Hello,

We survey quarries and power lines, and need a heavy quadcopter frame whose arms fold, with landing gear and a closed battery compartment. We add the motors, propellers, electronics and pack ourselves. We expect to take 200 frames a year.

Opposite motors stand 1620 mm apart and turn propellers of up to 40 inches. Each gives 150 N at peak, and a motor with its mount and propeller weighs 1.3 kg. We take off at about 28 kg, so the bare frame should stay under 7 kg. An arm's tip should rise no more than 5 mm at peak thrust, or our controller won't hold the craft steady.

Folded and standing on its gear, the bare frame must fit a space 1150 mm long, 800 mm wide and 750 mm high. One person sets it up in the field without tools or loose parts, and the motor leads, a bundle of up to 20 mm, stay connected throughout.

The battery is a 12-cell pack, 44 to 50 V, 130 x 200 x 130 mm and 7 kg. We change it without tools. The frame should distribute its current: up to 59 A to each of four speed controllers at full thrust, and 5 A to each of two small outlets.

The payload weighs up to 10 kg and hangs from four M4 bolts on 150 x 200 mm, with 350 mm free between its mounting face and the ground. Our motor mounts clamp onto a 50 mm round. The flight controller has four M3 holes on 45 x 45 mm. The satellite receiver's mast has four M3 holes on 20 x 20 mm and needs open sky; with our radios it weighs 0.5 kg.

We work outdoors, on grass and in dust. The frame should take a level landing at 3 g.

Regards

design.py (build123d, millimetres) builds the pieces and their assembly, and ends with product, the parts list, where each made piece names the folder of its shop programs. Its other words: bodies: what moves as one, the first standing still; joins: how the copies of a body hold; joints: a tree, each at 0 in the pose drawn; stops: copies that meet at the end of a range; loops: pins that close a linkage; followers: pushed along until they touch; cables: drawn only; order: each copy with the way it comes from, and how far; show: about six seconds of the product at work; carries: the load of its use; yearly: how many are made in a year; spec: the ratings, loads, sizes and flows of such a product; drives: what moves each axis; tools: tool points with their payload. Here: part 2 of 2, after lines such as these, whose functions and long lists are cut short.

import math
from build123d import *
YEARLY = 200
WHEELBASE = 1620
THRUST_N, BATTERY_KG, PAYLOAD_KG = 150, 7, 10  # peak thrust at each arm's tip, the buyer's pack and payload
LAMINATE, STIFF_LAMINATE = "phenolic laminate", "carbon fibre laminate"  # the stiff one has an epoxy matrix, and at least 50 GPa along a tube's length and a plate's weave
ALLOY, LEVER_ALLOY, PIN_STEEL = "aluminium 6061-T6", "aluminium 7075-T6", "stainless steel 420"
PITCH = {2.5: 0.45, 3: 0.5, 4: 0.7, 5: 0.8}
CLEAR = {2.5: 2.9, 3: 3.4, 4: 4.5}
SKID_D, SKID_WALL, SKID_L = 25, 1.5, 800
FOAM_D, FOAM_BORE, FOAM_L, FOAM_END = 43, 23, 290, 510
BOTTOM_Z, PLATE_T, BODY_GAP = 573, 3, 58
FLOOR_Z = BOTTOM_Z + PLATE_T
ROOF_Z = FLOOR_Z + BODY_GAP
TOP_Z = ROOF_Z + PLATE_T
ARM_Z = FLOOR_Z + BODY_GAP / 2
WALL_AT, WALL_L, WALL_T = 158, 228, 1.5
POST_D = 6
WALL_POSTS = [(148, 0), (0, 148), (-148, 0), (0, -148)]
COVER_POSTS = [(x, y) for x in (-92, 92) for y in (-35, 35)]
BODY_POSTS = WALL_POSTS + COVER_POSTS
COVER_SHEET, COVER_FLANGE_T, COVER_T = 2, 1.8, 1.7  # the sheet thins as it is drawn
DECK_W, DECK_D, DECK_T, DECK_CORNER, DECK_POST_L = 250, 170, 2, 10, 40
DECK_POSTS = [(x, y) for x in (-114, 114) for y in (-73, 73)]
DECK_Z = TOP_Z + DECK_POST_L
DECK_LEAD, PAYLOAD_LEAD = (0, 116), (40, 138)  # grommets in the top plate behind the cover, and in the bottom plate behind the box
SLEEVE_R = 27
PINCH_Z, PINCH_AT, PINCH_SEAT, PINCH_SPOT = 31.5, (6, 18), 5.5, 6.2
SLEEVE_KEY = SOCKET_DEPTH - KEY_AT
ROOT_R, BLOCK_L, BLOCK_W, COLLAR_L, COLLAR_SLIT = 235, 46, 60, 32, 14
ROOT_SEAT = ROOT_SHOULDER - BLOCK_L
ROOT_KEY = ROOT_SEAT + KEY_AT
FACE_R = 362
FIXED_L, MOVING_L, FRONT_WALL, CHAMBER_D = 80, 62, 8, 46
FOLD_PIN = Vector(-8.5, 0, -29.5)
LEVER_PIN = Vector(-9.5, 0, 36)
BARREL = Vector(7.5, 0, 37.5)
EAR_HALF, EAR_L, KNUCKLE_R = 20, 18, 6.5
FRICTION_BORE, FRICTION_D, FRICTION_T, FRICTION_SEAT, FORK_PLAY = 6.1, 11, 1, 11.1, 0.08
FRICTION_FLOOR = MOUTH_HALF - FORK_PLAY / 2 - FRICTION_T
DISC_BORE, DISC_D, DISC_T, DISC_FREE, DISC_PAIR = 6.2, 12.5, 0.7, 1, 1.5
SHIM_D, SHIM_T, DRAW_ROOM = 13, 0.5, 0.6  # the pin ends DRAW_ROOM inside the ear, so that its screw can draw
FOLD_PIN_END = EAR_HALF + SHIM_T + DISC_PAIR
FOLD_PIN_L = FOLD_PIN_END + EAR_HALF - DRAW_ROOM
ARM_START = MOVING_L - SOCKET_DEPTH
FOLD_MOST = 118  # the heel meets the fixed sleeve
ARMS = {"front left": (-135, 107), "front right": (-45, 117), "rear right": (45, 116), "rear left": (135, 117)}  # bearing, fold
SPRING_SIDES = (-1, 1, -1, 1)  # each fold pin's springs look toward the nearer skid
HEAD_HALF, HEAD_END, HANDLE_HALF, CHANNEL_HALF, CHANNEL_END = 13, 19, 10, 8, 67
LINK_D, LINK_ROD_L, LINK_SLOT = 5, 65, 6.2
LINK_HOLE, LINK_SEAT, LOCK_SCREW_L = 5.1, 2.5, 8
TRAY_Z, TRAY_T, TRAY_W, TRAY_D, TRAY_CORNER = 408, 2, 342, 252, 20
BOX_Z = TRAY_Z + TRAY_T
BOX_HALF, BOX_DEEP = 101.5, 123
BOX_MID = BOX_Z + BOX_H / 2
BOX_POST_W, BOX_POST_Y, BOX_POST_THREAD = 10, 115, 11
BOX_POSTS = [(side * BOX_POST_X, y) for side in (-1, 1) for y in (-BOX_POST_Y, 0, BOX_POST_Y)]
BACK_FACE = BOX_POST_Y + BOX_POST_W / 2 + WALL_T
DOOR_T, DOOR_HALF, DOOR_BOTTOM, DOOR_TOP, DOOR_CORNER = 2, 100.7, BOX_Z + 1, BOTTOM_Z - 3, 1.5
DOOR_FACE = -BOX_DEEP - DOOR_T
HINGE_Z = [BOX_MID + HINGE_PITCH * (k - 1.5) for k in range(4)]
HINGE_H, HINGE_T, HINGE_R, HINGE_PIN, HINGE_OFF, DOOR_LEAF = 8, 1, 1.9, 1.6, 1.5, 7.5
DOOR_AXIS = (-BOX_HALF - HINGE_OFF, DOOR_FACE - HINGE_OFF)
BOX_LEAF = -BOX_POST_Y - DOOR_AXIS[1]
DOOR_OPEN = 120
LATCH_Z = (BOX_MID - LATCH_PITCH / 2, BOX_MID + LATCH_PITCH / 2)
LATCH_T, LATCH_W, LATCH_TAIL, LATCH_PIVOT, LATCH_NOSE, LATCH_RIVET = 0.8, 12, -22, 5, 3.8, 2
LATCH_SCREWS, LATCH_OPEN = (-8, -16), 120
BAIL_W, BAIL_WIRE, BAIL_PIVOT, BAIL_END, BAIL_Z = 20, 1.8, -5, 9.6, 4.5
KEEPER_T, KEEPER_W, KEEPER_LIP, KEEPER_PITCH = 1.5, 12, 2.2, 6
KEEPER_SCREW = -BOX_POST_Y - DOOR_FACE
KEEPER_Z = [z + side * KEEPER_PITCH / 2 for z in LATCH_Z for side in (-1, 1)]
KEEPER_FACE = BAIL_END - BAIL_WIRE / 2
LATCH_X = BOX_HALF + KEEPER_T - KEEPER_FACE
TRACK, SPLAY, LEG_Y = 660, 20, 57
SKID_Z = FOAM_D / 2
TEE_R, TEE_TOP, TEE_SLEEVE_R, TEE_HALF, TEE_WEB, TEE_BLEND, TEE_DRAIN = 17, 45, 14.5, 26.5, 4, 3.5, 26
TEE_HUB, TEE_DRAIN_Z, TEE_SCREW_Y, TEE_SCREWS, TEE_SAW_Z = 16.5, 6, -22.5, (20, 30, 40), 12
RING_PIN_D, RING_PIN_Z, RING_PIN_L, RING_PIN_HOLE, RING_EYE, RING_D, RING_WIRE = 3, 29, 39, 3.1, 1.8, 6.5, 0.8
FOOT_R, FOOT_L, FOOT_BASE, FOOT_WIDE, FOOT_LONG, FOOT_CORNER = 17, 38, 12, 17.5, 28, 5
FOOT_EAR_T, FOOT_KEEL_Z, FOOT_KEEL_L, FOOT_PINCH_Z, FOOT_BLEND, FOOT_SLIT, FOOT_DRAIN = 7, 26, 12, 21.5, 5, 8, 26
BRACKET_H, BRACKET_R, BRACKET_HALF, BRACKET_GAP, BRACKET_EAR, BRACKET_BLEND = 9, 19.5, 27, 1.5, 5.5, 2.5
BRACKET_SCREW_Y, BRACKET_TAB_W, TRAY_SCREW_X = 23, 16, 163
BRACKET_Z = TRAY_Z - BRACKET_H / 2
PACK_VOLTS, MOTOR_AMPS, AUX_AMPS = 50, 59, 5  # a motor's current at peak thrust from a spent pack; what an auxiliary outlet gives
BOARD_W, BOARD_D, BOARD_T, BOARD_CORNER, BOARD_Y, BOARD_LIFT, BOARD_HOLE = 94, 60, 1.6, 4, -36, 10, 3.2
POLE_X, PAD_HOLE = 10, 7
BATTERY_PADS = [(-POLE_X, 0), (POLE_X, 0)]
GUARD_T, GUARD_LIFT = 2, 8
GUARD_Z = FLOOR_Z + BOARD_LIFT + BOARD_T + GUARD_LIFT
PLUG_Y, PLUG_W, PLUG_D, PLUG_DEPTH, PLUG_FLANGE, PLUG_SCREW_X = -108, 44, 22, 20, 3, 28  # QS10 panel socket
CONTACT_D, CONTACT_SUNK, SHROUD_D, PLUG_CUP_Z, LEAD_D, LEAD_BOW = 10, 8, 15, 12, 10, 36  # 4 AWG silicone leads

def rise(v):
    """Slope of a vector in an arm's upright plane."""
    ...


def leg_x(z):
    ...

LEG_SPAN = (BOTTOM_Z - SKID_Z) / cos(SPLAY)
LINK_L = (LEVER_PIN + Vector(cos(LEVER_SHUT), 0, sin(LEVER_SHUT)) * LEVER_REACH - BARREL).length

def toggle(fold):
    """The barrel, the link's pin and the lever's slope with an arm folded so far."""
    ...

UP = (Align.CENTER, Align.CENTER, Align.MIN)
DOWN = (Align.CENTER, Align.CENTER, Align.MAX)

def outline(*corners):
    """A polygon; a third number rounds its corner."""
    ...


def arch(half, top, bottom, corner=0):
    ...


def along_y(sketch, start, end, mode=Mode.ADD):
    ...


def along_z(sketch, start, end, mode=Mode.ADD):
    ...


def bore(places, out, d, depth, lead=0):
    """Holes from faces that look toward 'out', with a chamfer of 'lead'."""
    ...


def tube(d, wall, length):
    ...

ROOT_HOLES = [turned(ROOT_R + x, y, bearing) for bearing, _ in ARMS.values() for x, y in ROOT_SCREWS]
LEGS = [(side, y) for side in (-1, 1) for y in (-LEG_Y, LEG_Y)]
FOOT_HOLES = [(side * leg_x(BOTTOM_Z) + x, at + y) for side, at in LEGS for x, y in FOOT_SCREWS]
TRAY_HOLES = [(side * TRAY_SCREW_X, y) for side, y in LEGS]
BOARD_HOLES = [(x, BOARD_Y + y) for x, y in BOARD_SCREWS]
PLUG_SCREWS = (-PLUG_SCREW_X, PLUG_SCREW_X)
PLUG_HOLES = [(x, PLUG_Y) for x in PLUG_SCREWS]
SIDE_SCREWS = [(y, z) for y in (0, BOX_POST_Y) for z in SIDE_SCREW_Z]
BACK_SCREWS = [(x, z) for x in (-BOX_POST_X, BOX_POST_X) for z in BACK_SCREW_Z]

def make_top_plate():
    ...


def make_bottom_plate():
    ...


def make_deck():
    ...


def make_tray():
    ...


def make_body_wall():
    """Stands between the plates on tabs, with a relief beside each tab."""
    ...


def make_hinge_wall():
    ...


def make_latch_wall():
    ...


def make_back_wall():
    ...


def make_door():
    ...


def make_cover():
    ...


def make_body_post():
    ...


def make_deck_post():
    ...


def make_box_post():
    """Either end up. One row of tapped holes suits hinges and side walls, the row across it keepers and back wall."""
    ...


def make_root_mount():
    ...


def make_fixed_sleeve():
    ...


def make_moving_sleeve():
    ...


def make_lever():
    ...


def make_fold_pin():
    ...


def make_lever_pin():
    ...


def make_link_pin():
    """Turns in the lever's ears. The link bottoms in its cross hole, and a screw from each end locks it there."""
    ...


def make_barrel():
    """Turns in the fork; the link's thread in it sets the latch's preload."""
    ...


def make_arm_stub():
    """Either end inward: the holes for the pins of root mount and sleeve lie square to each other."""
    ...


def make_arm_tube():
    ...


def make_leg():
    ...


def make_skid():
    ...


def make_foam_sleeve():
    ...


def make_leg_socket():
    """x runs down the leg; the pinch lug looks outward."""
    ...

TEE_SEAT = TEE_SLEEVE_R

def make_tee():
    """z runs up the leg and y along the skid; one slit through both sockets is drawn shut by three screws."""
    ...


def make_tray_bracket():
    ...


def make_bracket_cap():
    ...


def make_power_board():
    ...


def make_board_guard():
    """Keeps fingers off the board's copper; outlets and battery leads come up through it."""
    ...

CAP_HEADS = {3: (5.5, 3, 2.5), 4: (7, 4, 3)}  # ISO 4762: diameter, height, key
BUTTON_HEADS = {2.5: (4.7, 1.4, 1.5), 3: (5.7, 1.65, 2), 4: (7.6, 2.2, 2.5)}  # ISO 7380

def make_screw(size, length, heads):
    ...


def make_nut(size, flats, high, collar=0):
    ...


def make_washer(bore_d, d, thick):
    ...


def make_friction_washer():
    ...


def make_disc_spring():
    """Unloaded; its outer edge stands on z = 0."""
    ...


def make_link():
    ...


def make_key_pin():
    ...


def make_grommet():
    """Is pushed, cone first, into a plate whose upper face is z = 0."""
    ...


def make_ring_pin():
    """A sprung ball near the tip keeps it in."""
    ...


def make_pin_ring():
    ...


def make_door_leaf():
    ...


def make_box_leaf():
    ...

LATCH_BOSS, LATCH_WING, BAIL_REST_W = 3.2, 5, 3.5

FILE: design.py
def make_latch_base():
    wide, ear_r = LATCH_W - 2 * LATCH_T - 0.2, LATCH_NOSE - LATCH_T - 0.3
    with BuildPart() as base:
        along_z(outline((LATCH_TAIL + 2, -wide / 2, 3), (ear_r, -wide / 2), (ear_r, wide / 2), (LATCH_TAIL + 2, wide / 2, 3)), 0, LATCH_T)
        along_z(outline((0, -wide / 2), (LATCH_WING, -BAIL_W / 2), (LATCH_WING, BAIL_W / 2), (0, wide / 2)), 0, LATCH_T)
        end, high = BAIL_END + BAIL_WIRE / 2, BAIL_Z - BAIL_WIRE / 2
        rest = outline((LATCH_WING - 2, 0), (end, 0), (end, high, 0.5), (BAIL_END - 2, high))
        for y in (-BAIL_W / 2, BAIL_W / 2 - BAIL_REST_W):  # these lie under the bail's cross bar, so that a push on the door doesn't lift the lever
            along_y(rest, y, y + BAIL_REST_W)
        for y in (-wide / 2, wide / 2 - LATCH_T):
            along_y(arch(ear_r, LATCH_PIVOT + ear_r, 0), y, y + LATCH_T)
        with Locations(*[(x, 0, 0) for x in LATCH_SCREWS]):
            Cylinder(2, LATCH_BOSS, align=UP)
            Hole(2.5 / 2)
        with Locations(Location((0, 0, LATCH_PIVOT), (90, 0, 0))):
            Cylinder(LATCH_RIVET / 2, LATCH_W + 1)
            with Locations(*[(0, 0, side * (LATCH_W / 2 + 0.4)) for side in (-1, 1)]):
                Cylinder(0.8 * LATCH_RIVET, 0.6)
    return base.part


def make_latch_lever():
    top, low = LATCH_PIVOT + LATCH_NOSE, LATCH_PIVOT - LATCH_NOSE
    with BuildPart() as lever:
        along_y(outline((LATCH_TAIL, top), (LATCH_TAIL, top - 2), (BAIL_PIVOT - 2, low, 3), (LATCH_NOSE, low, 3.7), (LATCH_NOSE, top, 3.7)), -LATCH_W / 2, LATCH_W / 2)
        along_y(outline((2 * LATCH_TAIL, 0), (-LATCH_TAIL, 0), (-LATCH_TAIL, 2 * top), (-1, 2 * top), (-1, top - LATCH_T), (2 * LATCH_TAIL, top - LATCH_T)), LATCH_T - LATCH_W / 2, LATCH_W / 2 - LATCH_T, Mode.SUBTRACT)
        along_z(outline((LATCH_TAIL, -LATCH_W / 2, 4), (-LATCH_TAIL, -LATCH_W / 2), (-LATCH_TAIL, LATCH_W / 2), (LATCH_TAIL, LATCH_W / 2, 4)), 0, 2 * top, Mode.INTERSECT)
        bore([(0, LATCH_W, LATCH_PIVOT)], (0, 1, 0), LATCH_RIVET + 0.1, 2 * LATCH_W)
        bore([(BAIL_PIVOT, LATCH_W, BAIL_Z)], (0, 1, 0), BAIL_WIRE + 0.1, 2 * LATCH_W)
    return lever.part


def make_latch_bail():
    half = [(BAIL_PIVOT, LATCH_W / 2 - LATCH_T), (BAIL_PIVOT, (BAIL_W - BAIL_WIRE) / 2), (BAIL_END, (BAIL_W - BAIL_WIRE) / 2)]
    with BuildPart() as bail:
        with BuildLine():
            path = FilletPolyline(*[(x, -y, BAIL_Z) for x, y in half], *[(x, y, BAIL_Z) for x, y in half[::-1]], radius=2.3)
        with BuildSketch(Plane((BAIL_PIVOT, -half[0][1], BAIL_Z), z_dir=(0, 1, 0))):
            Circle(BAIL_WIRE / 2)
        sweep(path=path)
    return bail.part


def make_keeper():
    """A strip, screwed through the wall into the corner post, whose lip hooks over the bail."""
    back, lip, end = KEEPER_FACE - KEEPER_T, BAIL_Z + BAIL_WIRE / 2 + 0.1, -KEEPER_SCREW - 4
    with BuildPart() as keeper:
        section = outline((back, end), (KEEPER_FACE, end), (KEEPER_FACE, lip, 0.3), (KEEPER_FACE + KEEPER_LIP, lip), (KEEPER_FACE + KEEPER_LIP, lip + KEEPER_T), (back, lip + KEEPER_T, 0.3 + KEEPER_T))
        along_y(section, -KEEPER_W / 2, KEEPER_W / 2)
        bore([(KEEPER_FACE, side * KEEPER_PITCH / 2, -KEEPER_SCREW) for side in (-1, 1)], (1, 0, 0), CLEAR[2.5], KEEPER_T)
    return keeper.part


def make_battery_socket():
    """Each contact lies deep in a shroud of its own; the two rounder corners key the plug."""
    with BuildPart() as plug:
        with BuildSketch():
            RectangleRounded(2 * PLUG_SCREW_X + 8, PLUG_D + 4, 3)
        extrude(amount=PLUG_FLANGE)
        along_z(outline((-PLUG_W / 2, -PLUG_D / 2, 3), (PLUG_W / 2, -PLUG_D / 2, 9), (PLUG_W / 2, PLUG_D / 2, 9), (-PLUG_W / 2, PLUG_D / 2, 3)), -PLUG_DEPTH, 2 * PLUG_FLANGE)
        bore([(x, 0, -PLUG_DEPTH) for x in (-POLE_X, POLE_X)], (0, 0, -1), SHROUD_D, PLUG_DEPTH)
        with Locations(*[(x, 0, PLUG_CUP_Z) for x in (-POLE_X, POLE_X)]):
            Cylinder(CONTACT_D / 2, PLUG_CUP_Z + PLUG_DEPTH - CONTACT_SUNK, align=DOWN)
        bore([(x, 0, PLUG_FLANGE) for x in PLUG_SCREWS], (0, 0, 1), 3, PLUG_FLANGE)
    return plug.part


# ---------------------------------------------------------------- places


def facing(point, way):
    return Plane(point, z_dir=way).location


def on_top(points, z):
    return [Pos(x, y, z) for x, y in points]


def below(points, z):
    return [Pos(x, y, z) * Rot(180, 0, 0) for x, y in points]


def both_ends(pin, half):
    return [facing(pin + Vector(0, side * half, 0), (0, side, 0)) for side in (-1, 1)]


def pinch_places(mouth, inward, screws=PINCH_AT, z=PINCH_Z):
    return [facing((mouth + inward * s, -PINCH_SEAT, -z), (0, -1, 0)) for s in screws]


def each(frames, places):
    return [frame * place for frame in frames for place in places]


FOLDS = [fold for _, fold in ARMS.values()]
ROOTS = [Rot(0, 0, bearing) * Pos(ROOT_R, 0, ARM_Z) for bearing, _ in ARMS.values()]
FACES = [root * Pos(FACE_R - ROOT_R, 0, 0) for root in ROOTS]
FOLDED = [face * Pos(FOLD_PIN) * Rot(0, fold, 0) * Pos(-FOLD_PIN) for face, fold in zip(FACES, FOLDS)]
LEVERS = [face * Pos(LEVER_PIN) * Rot(0, -toggle(fold)[2], 0) for face, fold in zip(FACES, FOLDS)]
LINKS = [face * Pos(toggle(fold)[1]) * Rot(0, -rise(toggle(fold)[0] - toggle(fold)[1]), 0) for face, fold in zip(FACES, FOLDS)]
LEG_FRAMES = [Pos(side * TRACK / 2, y, SKID_Z) * Rot(0, 0, 90 - 90 * side) * Rot(0, -SPLAY, 0) for side, y in LEGS]  # x outward, z up the leg
FEET = [leg * Plane((0, 0, LEG_SPAN), x_dir=(0, 0, -1), z_dir=(-1, 0, 0)).location for leg in LEG_FRAMES]
TEES = [leg * Rot(0, 0, 0 if side * y < 0 else 180) for leg, (side, y) in zip(LEG_FRAMES, LEGS)]
BRACKETS = [Pos(side * leg_x(BRACKET_Z), y, BRACKET_Z) * Rot(0, 0, 90 - 90 * side) for side, y in LEGS]
HINGES = [Pos(*DOOR_AXIS, z) for z in HINGE_Z]
LATCHES = [Pos(LATCH_X, DOOR_FACE, z) * Rot(90, 0, 0) for z in LATCH_Z]
ON_Y, ON_X = Rot(-90, 0, 0), Rot(0, 90, 0)
WASHER_T, FOLD_WASHER_T = 0.5, 0.8
HINGE_AXES = [face * facing(FOLD_PIN, (0, side, 0)) for face, side in zip(FACES, SPRING_SIDES)]  # z toward the springs
POST_TURNS = (0, 0, 0, 90, 0, 0)  # the front right post shows its other row of holes to the keepers


def tee_bolts(out):
    """Heads (out = 1) or nuts (-1) of the tees: the leg's two screws go in from inside, the skid's from outside."""
    return [leg * facing((way * TEE_WEB, side * math.copysign(TEE_SCREW_Y, y), z), (way, 0, 0)) for leg, (side, y) in zip(LEG_FRAMES, LEGS) for z, way in zip(TEE_SCREWS, (out, -out, -out))]


def pin_ends(lift):
    return each(LEVERS, both_ends(Vector(), HEAD_HALF + lift))


def fold_pin_ends(lift):
    """The end with the springs, then the end whose screw draws."""
    return each(HINGE_AXES, [Pos(0, 0, FOLD_PIN_END + lift), *below([(0, 0)], -EAR_HALF - lift)])


def disc_places():
    """The pair is drawn unloaded, sunk equally into shim and washer."""
    first = EAR_HALF + SHIM_T - (DISC_FREE + DISC_T - DISC_PAIR) / 2
    return each(HINGE_AXES, [Pos(0, 0, first + k * DISC_T) for k in (0, 1)])


def wall_screw_places():
    sides = [facing((side * BOX_HALF, y, z), (side, 0, 0)) for side in (-1, 1) for y, z in SIDE_SCREWS]
    return sides + [facing((x, BACK_FACE, z), (0, 1, 0)) for x, z in BACK_SCREWS]


if __name__ == "__main__":
    cap_3x8, cap_3x12, cap_4x10 = (make_screw(*size, CAP_HEADS) for size in ((3, 8), (3, 12), (4, 10)))
    button_2x5, button_2x8, button_3x6, button_3x8, button_3x16, button_4x8, button_4x10 = (make_screw(*size, BUTTON_HEADS) for size in ((2.5, 5), (2.5, 8), (3, 6), (3, 8), (3, 16), (4, 8), (4, 10)))
    small_nut, lock_nut, key_pin, grommet = make_nut(2.5, 5, 2), make_nut(3, 5.5, 2.4, 1.6), make_key_pin(), make_grommet()
    pin_washer, fold_washer, shim = make_washer(3.2, 7, WASHER_T), make_washer(4.3, 9, FOLD_WASHER_T), make_washer(FRICTION_BORE, SHIM_D, SHIM_T)
    friction_washer, disc_spring, guard_spacer = make_friction_washer(), make_disc_spring(), make_washer(3.2, POST_D, GUARD_LIFT)
    body_wall, body_post, deck_post, box_post, spacer = make_body_wall(), make_body_post(), make_deck_post(), make_box_post(), tube(POST_D, 1.5, BOARD_LIFT)
    root_mount, stub, fixed_sleeve, moving_sleeve, arm_tube = make_root_mount(), make_arm_stub(), make_fixed_sleeve(), make_moving_sleeve(), make_arm_tube()
    lever, link, barrel, fold_pin, lever_pin, link_pin = make_lever(), make_link(), make_barrel(), make_fold_pin(), make_lever_pin(), make_link_pin()
    leg_socket, leg, tee, skid, foam = make_leg_socket(), make_leg(), make_tee(), make_skid(), make_foam_sleeve()
    bracket, cap, ring_pin, pin_ring = make_tray_bracket(), make_bracket_cap(), make_ring_pin(), make_pin_ring()
    door_leaf, box_leaf, keeper = make_door_leaf(), make_box_leaf(), make_keeper()
    latch_base, latch_lever, latch_bail = make_latch_base(), make_latch_lever(), make_latch_bail()
    assembly = Compound(children=[
        Pos(0, 0, BOTTOM_Z) * make_bottom_plate(),  # Bottom plate-1
        Pos(0, 0, ROOF_Z) * make_top_plate(),  # Top plate-1
        *[Rot(0, 0, a) * Pos(0, WALL_T / 2 - WALL_AT, FLOOR_Z) * Rot(90, 0, 0) * body_wall for a in (0, 90, 180, 270)],  # Body wall
        *[p * body_post for p in on_top(BODY_POSTS, FLOOR_Z)],  # Body post
        *[p * button_3x8 for p in below(BODY_POSTS, BOTTOM_Z)],  # Lower post screw
        *[p * button_3x8 for p in on_top(WALL_POSTS, TOP_Z)],  # Upper post screw
        Pos(0, 0, TOP_Z) * make_cover(),  # Cover-1
        *[p * cap_3x12 for p in on_top(COVER_POSTS, TOP_Z + COVER_FLANGE_T)],  # Cover screw
        *[p * deck_post for p in on_top(DECK_POSTS, TOP_Z)],  # Deck post
        *[p * button_3x8 for p in below(DECK_POSTS, ROOF_Z)],  # Deck post screw
        Pos(0, 0, DECK_Z) * make_deck(),  # Deck-1
        *[p * cap_3x8 for p in on_top(DECK_POSTS, DECK_Z + DECK_T)],  # Deck screw
        *[p * spacer for p in on_top(BOARD_HOLES, FLOOR_Z)],  # Board spacer
        Pos(0, BOARD_Y, FLOOR_Z + BOARD_LIFT) * make_power_board(),  # Power board-1
        *[p * button_3x8 for p in below(BOARD_HOLES, BOTTOM_Z)],  # Spacer screw
        *[p * guard_spacer for p in on_top(BOARD_HOLES, FLOOR_Z + BOARD_LIFT + BOARD_T)],  # Guard spacer
        Pos(0, BOARD_Y, GUARD_Z) * make_board_guard(),  # Board guard-1
        *[p * button_3x16 for p in on_top(BOARD_HOLES, GUARD_Z + GUARD_T)],  # Board screw
        *[p * grommet for p in (Pos(*PAYLOAD_LEAD, FLOOR_Z), Pos(*DECK_LEAD, TOP_Z))],  # Grommet
        Pos(0, PLUG_Y, FLOOR_Z) * make_battery_socket(),  # Battery socket-1
        *[p * button_3x6 for p in below(PLUG_HOLES, BOTTOM_Z)],  # Battery socket screw
        *[p * root_mount for p in ROOTS],  # Root mount
        *[p * cap_4x10 for p in on_top(ROOT_HOLES, TOP_Z)],  # Upper root screw
        *[p * button_4x10 for p in below(ROOT_HOLES, BOTTOM_Z)],  # Lower root screw
        *[p * cap_3x12 for p in each(ROOTS, pinch_places(COLLAR_L, -1))],  # Root pinch screw
        *[p * Pos(ROOT_SEAT, 0, 0) * ON_X * stub for p in ROOTS],  # Arm stub
        *[p * Pos(ROOT_KEY, 0, BODY_GAP / 2) * key_pin for p in ROOTS],  # Root pin
        *[p * key_pin for p in each(FACES, both_ends(Vector(SLEEVE_KEY - FIXED_L, 0, 0), SLEEVE_R))],  # Stub pin
        *[p * fixed_sleeve for p in FACES],  # Fixed sleeve
        *[p * cap_3x12 for p in each(FACES, pinch_places(-FIXED_L, 1))],  # Stub pinch screw
        *[p * moving_sleeve for p in FOLDED],  # Moving sleeve
        *[p * cap_3x12 for p in each(FOLDED, pinch_places(MOVING_L, -1))],  # Arm pinch screw
        *[p * Pos(ARM_START, 0, 0) * ON_X * arm_tube for p in FOLDED],  # Arm tube
        *[p * key_pin for p in each(FOLDED, both_ends(Vector(MOVING_L - SLEEVE_KEY, 0, 0), SLEEVE_R))],  # Arm pin
        *[p * friction_washer for p in each(FOLDED, both_ends(FOLD_PIN, FRICTION_FLOOR))],  # Friction washer
        *[p * Pos(0, 0, FOLD_PIN_END - FOLD_PIN_L) * fold_pin for p in HINGE_AXES],  # Fold pin
        *[p * Pos(0, 0, EAR_HALF) * shim for p in HINGE_AXES],  # Seat washer
        *[p * disc_spring for p in disc_places()],  # Disc spring
        *[p * fold_washer for p in fold_pin_ends(0)],  # Fold washer
        *[p * button_4x8 for p in fold_pin_ends(FOLD_WASHER_T)],  # Fold screw
        *[p * lever for p in LEVERS],  # Lever
        *[p * Pos(0, -HEAD_HALF, 0) * ON_Y * lever_pin for p in LEVERS],  # Lever pin
        *[p * ON_Y * link_pin for p in LINKS],  # Link pin
        *[p * pin_washer for p in pin_ends(0)],  # Pin washer
        *[p * button_3x6 for p in pin_ends(WASHER_T)],  # Pin screw
        *[p * facing((-LINK_SEAT, 0, 0), (-1, 0, 0)) * link for p in LINKS],  # Link
        *[p * button_3x8 for p in each(LINKS, both_ends(Vector(), LINK_D / 2 + LOCK_SCREW_L))],  # Link clamp screw
        *[p * Pos(LINK_L, 0, 0) * ON_Y * barrel for p in LINKS],  # Barrel
        *[p * Rot(0, 0, turn) * box_post for p, turn in zip(on_top(BOX_POSTS, BOX_Z), POST_TURNS)],  # Box post
        *[p * button_4x10 for p in on_top(BOX_POSTS, FLOOR_Z) + below(BOX_POSTS, TRAY_Z)],  # Box screw
        Pos(0, 0, TRAY_Z) * make_tray(),  # Tray-1
        Plane.YZ.offset(-BOX_HALF).location * Pos(0, BOX_MID, 0) * make_hinge_wall(),  # Hinge wall-1
        Plane.YZ.offset(BOX_HALF - WALL_T).location * Pos(0, BOX_MID, 0) * make_latch_wall(),  # Latch wall-1
        Pos(0, BACK_FACE, BOX_MID) * Rot(90, 0, 0) * make_back_wall(),  # Back wall-1
        *[p * button_2x8 for p in wall_screw_places()],  # Wall screw
        Pos(0, -BOX_DEEP, DOOR_BOTTOM) * Rot(90, 0, 0) * make_door(),  # Door-1
        *[p * door_leaf for p in HINGES],  # Door leaf
        *[p * Rot(0, 0, 90) * box_leaf for p in HINGES],  # Box leaf
        *[p * facing((DOOR_LEAF, HINGE_OFF - HINGE_T, 0), (0, -1, 0)) * button_2x5 for p in HINGES],  # Hinge screw
        *[p * facing((DOOR_LEAF, HINGE_OFF + DOOR_T, 0), (0, 1, 0)) * small_nut for p in HINGES],  # Hinge nut
        *[p * facing((HINGE_OFF - HINGE_T, BOX_LEAF, 0), (-1, 0, 0)) * button_2x8 for p in HINGES],  # Box leaf screw
        *[p * latch_base for p in LATCHES],  # Latch base
        *[p * latch_lever for p in LATCHES],  # Latch lever
        *[p * latch_bail for p in LATCHES],  # Latch bail
        *[p * button_2x5 for p in each(LATCHES, below([(x, 0) for x in LATCH_SCREWS], -DOOR_T))],  # Latch screw
        *[p * keeper for p in LATCHES],  # Keeper
        *[facing((BOX_HALF + KEEPER_T, -BOX_POST_Y, z), (1, 0, 0)) * button_2x8 for z in KEEPER_Z],  # Keeper screw
        *[p * leg_socket for p in FEET],  # Leg socket
        *[p * cap_4x10 for p in on_top(FOOT_HOLES, FLOOR_Z)],  # Socket screw
        *[p * cap_3x12 for p in each(FEET, pinch_places(FOOT_L, -1, (FOOT_KEEL_L / 2,), FOOT_PINCH_Z))],  # Leg pinch screw
        *[p * Pos(0, 0, TEE_SEAT) * leg for p in LEG_FRAMES],  # Leg
        *[p * bracket for p in BRACKETS],  # Tray bracket
        *[p * cap for p in BRACKETS],  # Bracket cap
        *[p * cap_3x12 for p in each(BRACKETS, [facing((BRACKET_GAP / 2 + BRACKET_EAR, y, 0), (1, 0, 0)) for y in (-BRACKET_SCREW_Y, BRACKET_SCREW_Y)])],  # Cap screw
        *[p * cap_4x10 for p in on_top(TRAY_HOLES, BOX_Z)],  # Tray screw
        *[p * tee for p in TEES],  # Tee
        *[p * cap_3x12 for p in tee_bolts(1)],  # Tee screw
        *[p * lock_nut for p in tee_bolts(-1)],  # Tee nut
        *[p * Pos(-TEE_R, 0, RING_PIN_Z) * Rot(0, -90, 0) * ring_pin for p in LEG_FRAMES],  # Ring pin
        *[p * Pos(-TEE_R, 0, RING_PIN_Z) * Rot(0, -90, 0) * pin_ring for p in LEG_FRAMES],  # Pin ring
        *[Pos(side * TRACK / 2, -SKID_L / 2, SKID_Z) * ON_Y * skid for side in (-1, 1)],  # Skid
        *[Pos(side * TRACK / 2, y, SKID_Z) * ON_Y * foam for side in (-1, 1) for y in (-FOAM_END, FOAM_END - FOAM_L)],  # Foam sleeve
    ])


# ---------------------------------------------------------------- product


def copies(name, *numbers):
    return [f"{name}-{n}" for n in numbers]


def first(name, count):
    return copies(name, *range(1, count + 1))


def share(name, k, count, skip=0):
    """The k-th set of so many copies."""
    return copies(name, *range(skip + (k - 1) * count + 1, skip + k * count + 1))


def point(frame, *at):
    return list((frame * Pos(*at)).position)


def way(frame, *v):
    return list((frame * Pos(*v)).position - frame.position)


def put(names, direction=None, travel=30, **more):
    return {"put": names, **({"from": list(direction), "travel": travel} if direction else {}), **more}


def made(name, material, finish):
    return {name: {"folder": name.lower().replace(" ", "_"), "material": material, "finish": finish}}


def screws(kind, finish, *names):
    return {name: {"bought": kind, "finish": finish} for name in names}


def thread(d, start, end):
    return {"male": False, "d": d, "pitch": PITCH[d], "from": start, "to": end}


CARBON, ANODISED, BLACK, BRIGHT = "#26282c plastic", "black anodised", "black zinc flake", "stainless steel"
HINGE = {"bought": "miniature butt hinge 8 x 25, steel, black", "material": "steel", "finish": BLACK, "grams": 0.8}
LATCH = {"bought": "toggle latch 33 x 20, wire bail, tapped base, stainless, 200 N", "material": "stainless steel 304", "finish": BRIGHT}
DETENT = {"bought": "detent pin 3 x 34 with ring, stainless", "material": "stainless steel 304", "finish": BRIGHT}
SPRING_PIN = {"bought": "slotted spring pin ISO 8752 3 x 6, heavy duty, stainless", "material": "stainless spring steel 301", "finish": "blackened steel", "grams": 0.2, "flexible": True}
pieces = {}
for name in ("Bottom plate", "Top plate", "Tray", "Arm stub", "Arm tube", "Leg", "Skid"):
    pieces |= made(name, STIFF_LAMINATE, CARBON)
for name in ("Body wall", "Deck", "Board guard", "Hinge wall", "Latch wall", "Back wall", "Door"):
    pieces |= made(name, LAMINATE, CARBON)
for name in ("Root mount", "Fixed sleeve", "Moving sleeve", "Leg socket", "Tray bracket", "Bracket cap", "Tee", "Body post", "Deck post", "Box post"):
    pieces |= made(name, ALLOY, ANODISED)
for name in ("Fold pin", "Lever pin", "Barrel"):
    pieces |= made(name, PIN_STEEL, BRIGHT)
pieces |= made("Link pin", PIN_STEEL, "blackened steel") | made("Lever", LEVER_ALLOY, "black hard anodised")
pieces |= made("Cover", "ABS", "#1a1b1f plastic") | made("Foam sleeve", "foam", "black foam") | made("Power board", "FR4", "green plastic")
# Pins are greased; the friction washers stay dry. Threads take medium thread lock, but for the nylon-insert nuts, and the cover's screws, which have a nylon patch to spare the ABS.
pieces |= screws("ISO4762 M4x10", BLACK, "Upper root screw", "Socket screw", "Tray screw") | screws("ISO7380 M4x10", BLACK, "Lower root screw", "Box screw")
pieces |= screws("ISO4762 M3x12", BLACK, "Root pinch screw", "Stub pinch screw", "Arm pinch screw", "Leg pinch screw") | screws("ISO4762 M3x12", BRIGHT, "Cap screw", "Tee screw")
pieces |= screws("ISO7380 M3x8", BLACK, "Lower post screw", "Upper post screw", "Deck post screw", "Spacer screw", "Link clamp screw") | screws("ISO7380 M3x6", BLACK, "Battery socket screw", "Pin screw") | screws("ISO7380 M3x16", BLACK, "Board screw")
pieces |= screws("ISO4762 M3x12", BLACK, "Cover screw") | screws("ISO4762 M3x8", BLACK, "Deck screw")
pieces |= screws("ISO7380 M2.5x5", BLACK, "Hinge screw", "Latch screw") | screws("ISO7380 M2.5x8", BLACK, "Wall screw", "Box leaf screw", "Keeper screw") | screws("ISO4032 M2.5", BLACK, "Hinge nut")
pieces |= screws("ISO10511 M3", BRIGHT, "Tee nut") | screws("ISO7089 M3", BLACK, "Pin washer") | screws("ISO7380 M4x8", BLACK, "Fold screw") | screws("ISO7089 M4", BLACK, "Fold washer")
pieces |= screws("ROD M5x65", BRIGHT, "Link") | dict.fromkeys(("Root pin", "Stub pin", "Arm pin"), SPRING_PIN)
pieces |= {
    "Disc spring": {"bought": "disc spring DIN 2093 A, 12.5 x 6.2 x 0.7, 660 N", "material": "stainless spring steel 301", "finish": "blackened steel", "grams": 0.51, "flexible": True},
    "Seat washer": {"bought": "hard shim washer 6 x 13 x 0.5, stainless", "material": "stainless spring steel 301", "finish": "blackened steel", "grams": 0.4},
    "Friction washer": {"bought": "friction washer 6 x 11 x 1, phenolic fabric, ground to 0.02, edges bevelled", "material": "phenolic laminate", "finish": "brown plastic", "grams": 0.09},
    "Grommet": {"bought": "push-in rubber grommet for a 20 mm hole, 20 x 15, 3 mm panel", "material": "rubber EPDM", "finish": "black rubber", "grams": 1.7, "flexible": True},
    "Ring pin": DETENT | {"grams": 2.2},
    "Pin ring": DETENT | {"grams": 0.1},
    "Door leaf": HINGE,
    "Box leaf": HINGE,
    "Latch base": LATCH | {"grams": 3, "threads": [thread(2.5, [x, 0, 0], [x, 0, LATCH_BOSS]) for x in LATCH_SCREWS]},
    "Latch lever": LATCH | {"grams": 3},
    "Latch bail": LATCH | {"grams": 1.1},
    "Keeper": {"bought": "corner catch plate for toggle latch 33, stainless", "material": "stainless steel 304", "finish": BRIGHT, "grams": 3},
    "Guard spacer": {"bought": "nylon round spacer M3 x 8, plain, outside 6", "material": "PA6", "finish": "black plastic", "grams": 0.2},
    "Board spacer": {"bought": "aluminium round spacer M3 x 10, threaded, outside 6", "material": "aluminium", "finish": "red anodised", "grams": 0.6, "threads": [thread(3, [0, 0, 0], [0, 0, BOARD_LIFT])]},
    "Battery socket": {"bought": "QS10-S anti-spark panel socket with pre-charge contact, keyed, 2 shrouded poles, 180 A, 300 A for a short time, brass M3 nuts in its flange", "material": "PA6-GF30 V0", "finish": "black plastic", "grams": 50, "threads": [thread(3, [x, 0, 0], [x, 0, PLUG_FLANGE]) for x in PLUG_SCREWS]},
}

ABOVE, BELOW, FRONT, BACK, RIGHT, LEFT = (0, 0, 1), (0, 0, -1), (0, -1, 0), (0, 1, 0), (1, 0, 0), (-1, 0, 0)
bodies, joins, joints, stops, loops, root_steps, arm_steps, gear_steps = {"frame": ["Bottom plate-1"]}, [], [], [], [], [], [], []
joins += [[wall, "Bottom plate-1", "glue"] for wall in first("Body wall", 4)] + [["Grommet-1", "Bottom plate-1", "snap"], ["Grommet-2", "Top plate-1", "snap"]]

for k, (name, face, folded, lever_at, link_at, fold) in enumerate(zip(ARMS, FACES, FOLDED, LEVERS, LINKS, FOLDS), 1):
    across, sides = way(face, 0, 1, 0), [way(face, 0, side, 0) for side in (-1, 1)]
    spring_side, draw_side = way(HINGE_AXES[k - 1], 0, 0, 1), way(HINGE_AXES[k - 1], 0, 0, -1)
    washers, stub_pins, arm_pins = (share(piece, k, 2) for piece in ("Friction washer", "Stub pin", "Arm pin"))
    bodies[f"{name} arm"] = [f"Moving sleeve-{k}", f"Arm tube-{k}", *share("Arm pinch screw", k, 2), *arm_pins, *washers]
    bodies[f"{name} lever"] = [f"Lever-{k}", f"Lever pin-{k}", *share("Pin washer", k, 2), *share("Pin screw", k, 2)]
    bodies[f"{name} link"] = [f"Link-{k}", f"Barrel-{k}", f"Link pin-{k}", *share("Link clamp screw", k, 2)]
    joins += [[f"Arm stub-{k}", f"Root mount-{k}", "clamp"], [f"Arm stub-{k}", f"Fixed sleeve-{k}", "clamp"], [f"Arm tube-{k}", f"Moving sleeve-{k}", "clamp"]]
    joins += [[f"Root pin-{k}", f"Root mount-{k}", "press"], *[[pin, f"Fixed sleeve-{k}", "press"] for pin in stub_pins], *[[pin, f"Moving sleeve-{k}", "press"] for pin in arm_pins]]
    joins += [[washer, f"Moving sleeve-{k}", "glue"] for washer in washers]
    # The friction washers hold a folded arm, and the toggle a spread one. Lever and link don't turn all round: they
    # follow the fold, the lever from 43 degrees down to 43 up and the link through 132
    joints += [
        {"name": f"{name} fold", "type": "hinge", "on": "frame", "moves": f"{name} arm", "at": point(face, FOLD_PIN), "axis": across, "range": [-fold, FOLD_MOST - fold], "holds_by": [washers[0], f"Fixed sleeve-{k}"]},
        {"name": f"{name} lever", "type": "hinge", "on": "frame", "moves": f"{name} lever", "at": point(face, LEVER_PIN), "axis": across},
        {"name": f"{name} link", "type": "hinge", "on": f"{name} lever", "moves": f"{name} link", "at": point(link_at), "axis": across},
    ]
    loops += [{"between": [f"{name} link", f"{name} arm"], "at": point(folded, BARREL), "axis": across}]
    stops += [{"joint": f"{name} fold", "at": -fold, "between": [f"Moving sleeve-{k}", f"Fixed sleeve-{k}"]}, {"joint": f"{name} fold", "at": FOLD_MOST - fold, "between": [f"Moving sleeve-{k}", f"Fixed sleeve-{k}"]}]
    root_steps += [
        {"group": f"{name} root", "steps": [
            put([f"Root mount-{k}"]), put([f"Arm stub-{k}"], way(face, 1, 0, 0), 90), put([f"Root pin-{k}"], ABOVE), put(share("Root pinch screw", k, 2), sides[0])]},
        put([f"@{name} root"], ABOVE), put(share("Lower root screw", k, 6), BELOW),
    ]
    arm_steps += [
        {"group": f"{name} outer arm", "steps": [
            put([f"Moving sleeve-{k}"]), put([f"Barrel-{k}"], across), put([f"Link-{k}"], way(link_at, -1, 0, 0)), *[put([washer], side) for washer, side in zip(washers, sides)],
            put([f"Arm tube-{k}"], way(folded, 1, 0, 0), 70), *[put([pin], side) for pin, side in zip(arm_pins, sides)], put(share("Arm pinch screw", k, 2), sides[0])]},
        {"group": f"{name} fold pin", "steps": [
            put([f"Fold pin-{k}"]), *[put([f"{piece}-{2 * k - 1}"], spring_side) for piece in ("Fold washer", "Fold screw")],
            *[put([piece], draw_side, 50) for piece in (*share("Disc spring", k, 2)[::-1], f"Seat washer-{k}")]]},
        {"group": f"{name} lever", "steps": [put([f"Lever-{k}"]), put([f"Link pin-{k}"], across)]},
        {"group": f"{name} arm", "steps": [
            put([f"Fixed sleeve-{k}"]), put([f"@{name} outer arm"], way(face, 1, 0, 0), 50), put([f"@{name} fold pin"], spring_side, 50),
            *[put([f"{piece}-{2 * k}"], draw_side) for piece in ("Fold washer", "Fold screw")],
            put([f"@{name} lever"], way(link_at, -1, 0, 0)), put([f"Lever pin-{k}"], across, 40),
            *[put([f"{piece}-{2 * k - 1 + n}"], side) for n, side in enumerate(sides) for piece in ("Pin washer", "Pin screw", "Link clamp screw")]]},
        put([f"@{name} arm"], way(face, 1, 0, 0), 70), *[put([pin], side) for pin, side in zip(stub_pins, sides)], put(share("Stub pinch screw", k, 2), sides[0]),
    ]

for k in range(1, 5):
    joins += [[f"Leg-{k}", piece, "clamp"] for piece in (f"Leg socket-{k}", f"Tee-{k}", f"Tray bracket-{k}", f"Bracket cap-{k}")]
    joins += [[f"Skid-{(k + 1) // 2}", f"Tee-{k}", "clamp"], [f"Foam sleeve-{k}", f"Skid-{(k + 1) // 2}", "press"], [f"Ring pin-{k}", f"Tee-{k}", "snap"]]

# The ring pins clock both legs of a side before these go up into their sockets, and only then is anything clamped
for n, name in enumerate(("left gear", "right gear"), 1):
    pair, out = (2 * n - 1, 2 * n), way(LEG_FRAMES[2 * n - 1], 1, 0, 0)
    up, down, inward = (way(LEG_FRAMES[2 * n - 1], *v) for v in (ABOVE, BELOW, LEFT))
    outer, inner = [3 * k - 2 for k in pair], [3 * k - j for k in pair for j in (1, 0)]
    gear_steps += [
        {"group": name, "steps": [
            put([f"Skid-{n}"]), *[put([f"{piece}-{k}"], end, 400) for k, end in zip(pair, (FRONT, BACK)) for piece in ("Tee", "Foam sleeve")],
            put(copies("Leg", *pair), up, 50), *[put([f"Ring pin-{k}", f"Pin ring-{k}"], inward, 50) for k in pair]]},
        put([f"@{name}"], down, 200), put(copies("Leg pinch screw", *pair), way(FEET[2 * n - 1], 0, -1, 0), 20),
        put(copies("Bracket cap", *pair), way(BRACKETS[2 * n - 1], 1, 0, 0)), put(share("Cap screw", n, 4), way(BRACKETS[2 * n - 1], 1, 0, 0)),
        put(copies("Tee screw", *outer), out), put(copies("Tee nut", *outer), inward), put(copies("Tee screw", *inner), inward), put(copies("Tee nut", *inner), out),
    ]

bodies["door"] = ["Door-1", *first("Door leaf", 4), *first("Hinge screw", 4), *first("Hinge nut", 4), *first("Latch base", 2), *first("Latch screw", 4)]
LATCH_NAMES = ("lower latch", "upper latch")
UNLATCHED = dict.fromkeys(LATCH_NAMES, LATCH_OPEN)
joints += [{"name": "door", "type": "hinge", "on": "frame", "moves": "door", "at": [*DOOR_AXIS, HINGE_Z[0]], "axis": BELOW, "range": [0, DOOR_OPEN], "after": UNLATCHED}]
stops += [{"joint": "door", "at": 0, "between": ["Door-1", "Latch wall-1"]}]
for k, (name, latch) in enumerate(zip(LATCH_NAMES, LATCHES), 1):
    bodies |= {name: [f"Latch lever-{k}"], f"{name} bail": [f"Latch bail-{k}"]}
    joints += [
        {"name": name, "type": "hinge", "on": "door", "moves": name, "at": point(latch, 0, 0, LATCH_PIVOT), "axis": ABOVE, "range": [0, LATCH_OPEN]},
        {"name": f"{name} bail", "type": "hinge", "on": name, "moves": f"{name} bail", "at": point(latch, BAIL_PIVOT, 0, BAIL_Z), "axis": BELOW, "range": [-2, LATCH_OPEN]},
    ]

order = [
    put(["Bottom plate-1"]), put(["Grommet-1"], ABOVE),
    put(first("Leg socket", 4), BELOW), put(first("Socket screw", 16), ABOVE),
    put(first("Body post", 8) + first("Board spacer", 4) + ["Battery socket-1"], ABOVE), put(first("Lower post screw", 8) + first("Spacer screw", 4) + first("Battery socket screw", 2), BELOW),
    put(["Power board-1"], ABOVE, 70), put(first("Guard spacer", 4), ABOVE), put(["Board guard-1"], ABOVE, 70), put(first("Board screw", 4), ABOVE),
    *root_steps,
    {"group": "door", "steps": [
        put(["Door-1"]),
        *[put([f"Latch base-{k}", f"Latch lever-{k}", f"Latch bail-{k}"], FRONT) for k in (1, 2)], put(first("Latch screw", 4), BACK),
        *[put([f"Door leaf-{k}", f"Box leaf-{k}"], FRONT) for k in (1, 2, 3, 4)], put(first("Hinge screw", 4), FRONT), put(first("Hinge nut", 4), BACK)]},
    {"group": "tray", "steps": [put(["Tray-1"]), put(first("Tray bracket", 4), BELOW), put(first("Tray screw", 4), ABOVE)]},
    {"group": "box", "steps": [
        put(["Hinge wall-1"]), put(copies("Box post", 2, 3), RIGHT), put(share("Wall screw", 1, 4), LEFT),
        put(["@door"], FRONT), put(["Box post-1"], RIGHT), put(first("Box leaf screw", 4), LEFT),
        put(["Back wall-1"], BACK), put(copies("Wall screw", 9, 10), BACK), put(["Box post-6"], FRONT), put(copies("Wall screw", 11, 12), BACK),
        put(["Latch wall-1"], RIGHT), put(["Box post-5"], LEFT), put(share("Wall screw", 2, 4), RIGHT),
        put(["Box post-4"], LEFT), put(first("Keeper", 2), FRONT), put(first("Keeper screw", 4), RIGHT),
        put(["@tray"], BELOW), put(share("Box screw", 2, 6), BELOW)]},
    put(["@box"], BELOW, 60), put(first("Box screw", 6), ABOVE),
    put(first("Body wall", 4), ABOVE, 70),
    {"group": "lid", "steps": [put(["Top plate-1"]), put(["Grommet-2"], ABOVE), put(first("Deck post", 4), ABOVE), put(first("Deck post screw", 4), BELOW)]},
    put(["@lid"], ABOVE), put(first("Upper root screw", 24) + first("Upper post screw", 4), ABOVE),
    *gear_steps, *arm_steps,
    put(["Cover-1"], ABOVE, 60), put(first("Cover screw", 4), ABOVE), put(["Deck-1"], ABOVE), put(first("Deck screw", 4), ABOVE),
]

SPREAD = {f"{name} fold": -fold for name, (_, fold) in ARMS.items()}
product = {
    "name": "Umbrella-folding quadcopter frame, mm",
    "yearly": YEARLY,
    "pieces": pieces,
    "bodies": bodies,
    "joins": joins,
    "joints": joints,
    "stops": stops,
    "loops": loops,
    "followers": [{"joint": f"{name} bail", "between": [f"Latch bail-{k}", f"Latch base-{k}"], "toward": -1} for k, name in enumerate(LATCH_NAMES, 1)],
    # Supply: the buyer's one 12-cell pack, 44 to 50 V, plugs into the anti-spark socket in the box's roof (180 A, 300 A for a short time), whose
    # resistor charges the capacitors before its main contacts meet. At 44 V it gives 74 A in hover at 28 kg, and 246 A with all four rotors at
    # peak thrust and both auxiliary outlets in full use. 4 AWG leads take that to J1 of the power board. Its keyed XT90 sockets J2 to J5 (40 A,
    # 90 A for a short time) feed the buyer's four speed controllers: 19 A each in hover, 59 A at peak. The XT30 sockets J6 and J7 give 5 A each,
    # behind 8 A fuses, to the power module that comes with the flight controller, and to the payload. Pulling the plug isolates the frame. As on
    # other multirotors the motors' feed has no fuse, which would drop the craft; the pack, and any protection of its cells, is the buyer's.
    "cables": [
        {"d": LEAD_D, "finish": colour, "through": [
            ["frame", [x, PLUG_Y, FLOOR_Z + PLUG_CUP_Z], ABOVE],
            ["frame", [x, (PLUG_Y + BOARD_Y + y) / 2, FLOOR_Z + PLUG_CUP_Z + LEAD_BOW], BACK],
            ["frame", [x, BOARD_Y + y, FLOOR_Z + BOARD_LIFT + BOARD_T], BELOW]]}
        for (x, y), colour in zip(BATTERY_PADS, ("red rubber", "black rubber"))
    ],
    "drives": [],  # sold without motors: every axis is worked by hand
    "tools": [{"on": "Tray-1", "at": [0, 0, TRAY_Z], "payload_kg": PAYLOAD_KG}],
    "carries": [{"on": ["Tray-1"], "newtons": 10 * (BATTERY_KG + PAYLOAD_KG)}, {"on": ["Deck-1"], "newtons": 5}],
    "order": order,
    "show": [
        {"move": SPREAD, "seconds": 2.5},
        {"move": UNLATCHED, "seconds": 0.5},
        {"move": {"door": 100}, "seconds": 1},
        {"move": {"door": 0}, "seconds": 0.8},
        {"move": dict.fromkeys(UNLATCHED, 0), "seconds": 0.4},
        {"move": dict.fromkeys(SPREAD, 0), "seconds": 2},
    ],
    "spec": {
        "grams": 6800,
        "volts": PACK_VOLTS,
        "use": "outdoor",
        # A rotor's thrust, as the spread arm hands it to the fixed sleeve
        "loads": [{"on": "Fixed sleeve-1", "newtons": THRUST_N, "way": ABOVE, "at": point(FACES[0], WHEELBASE / 2 - FACE_R, 0, 0)}],
    },
}
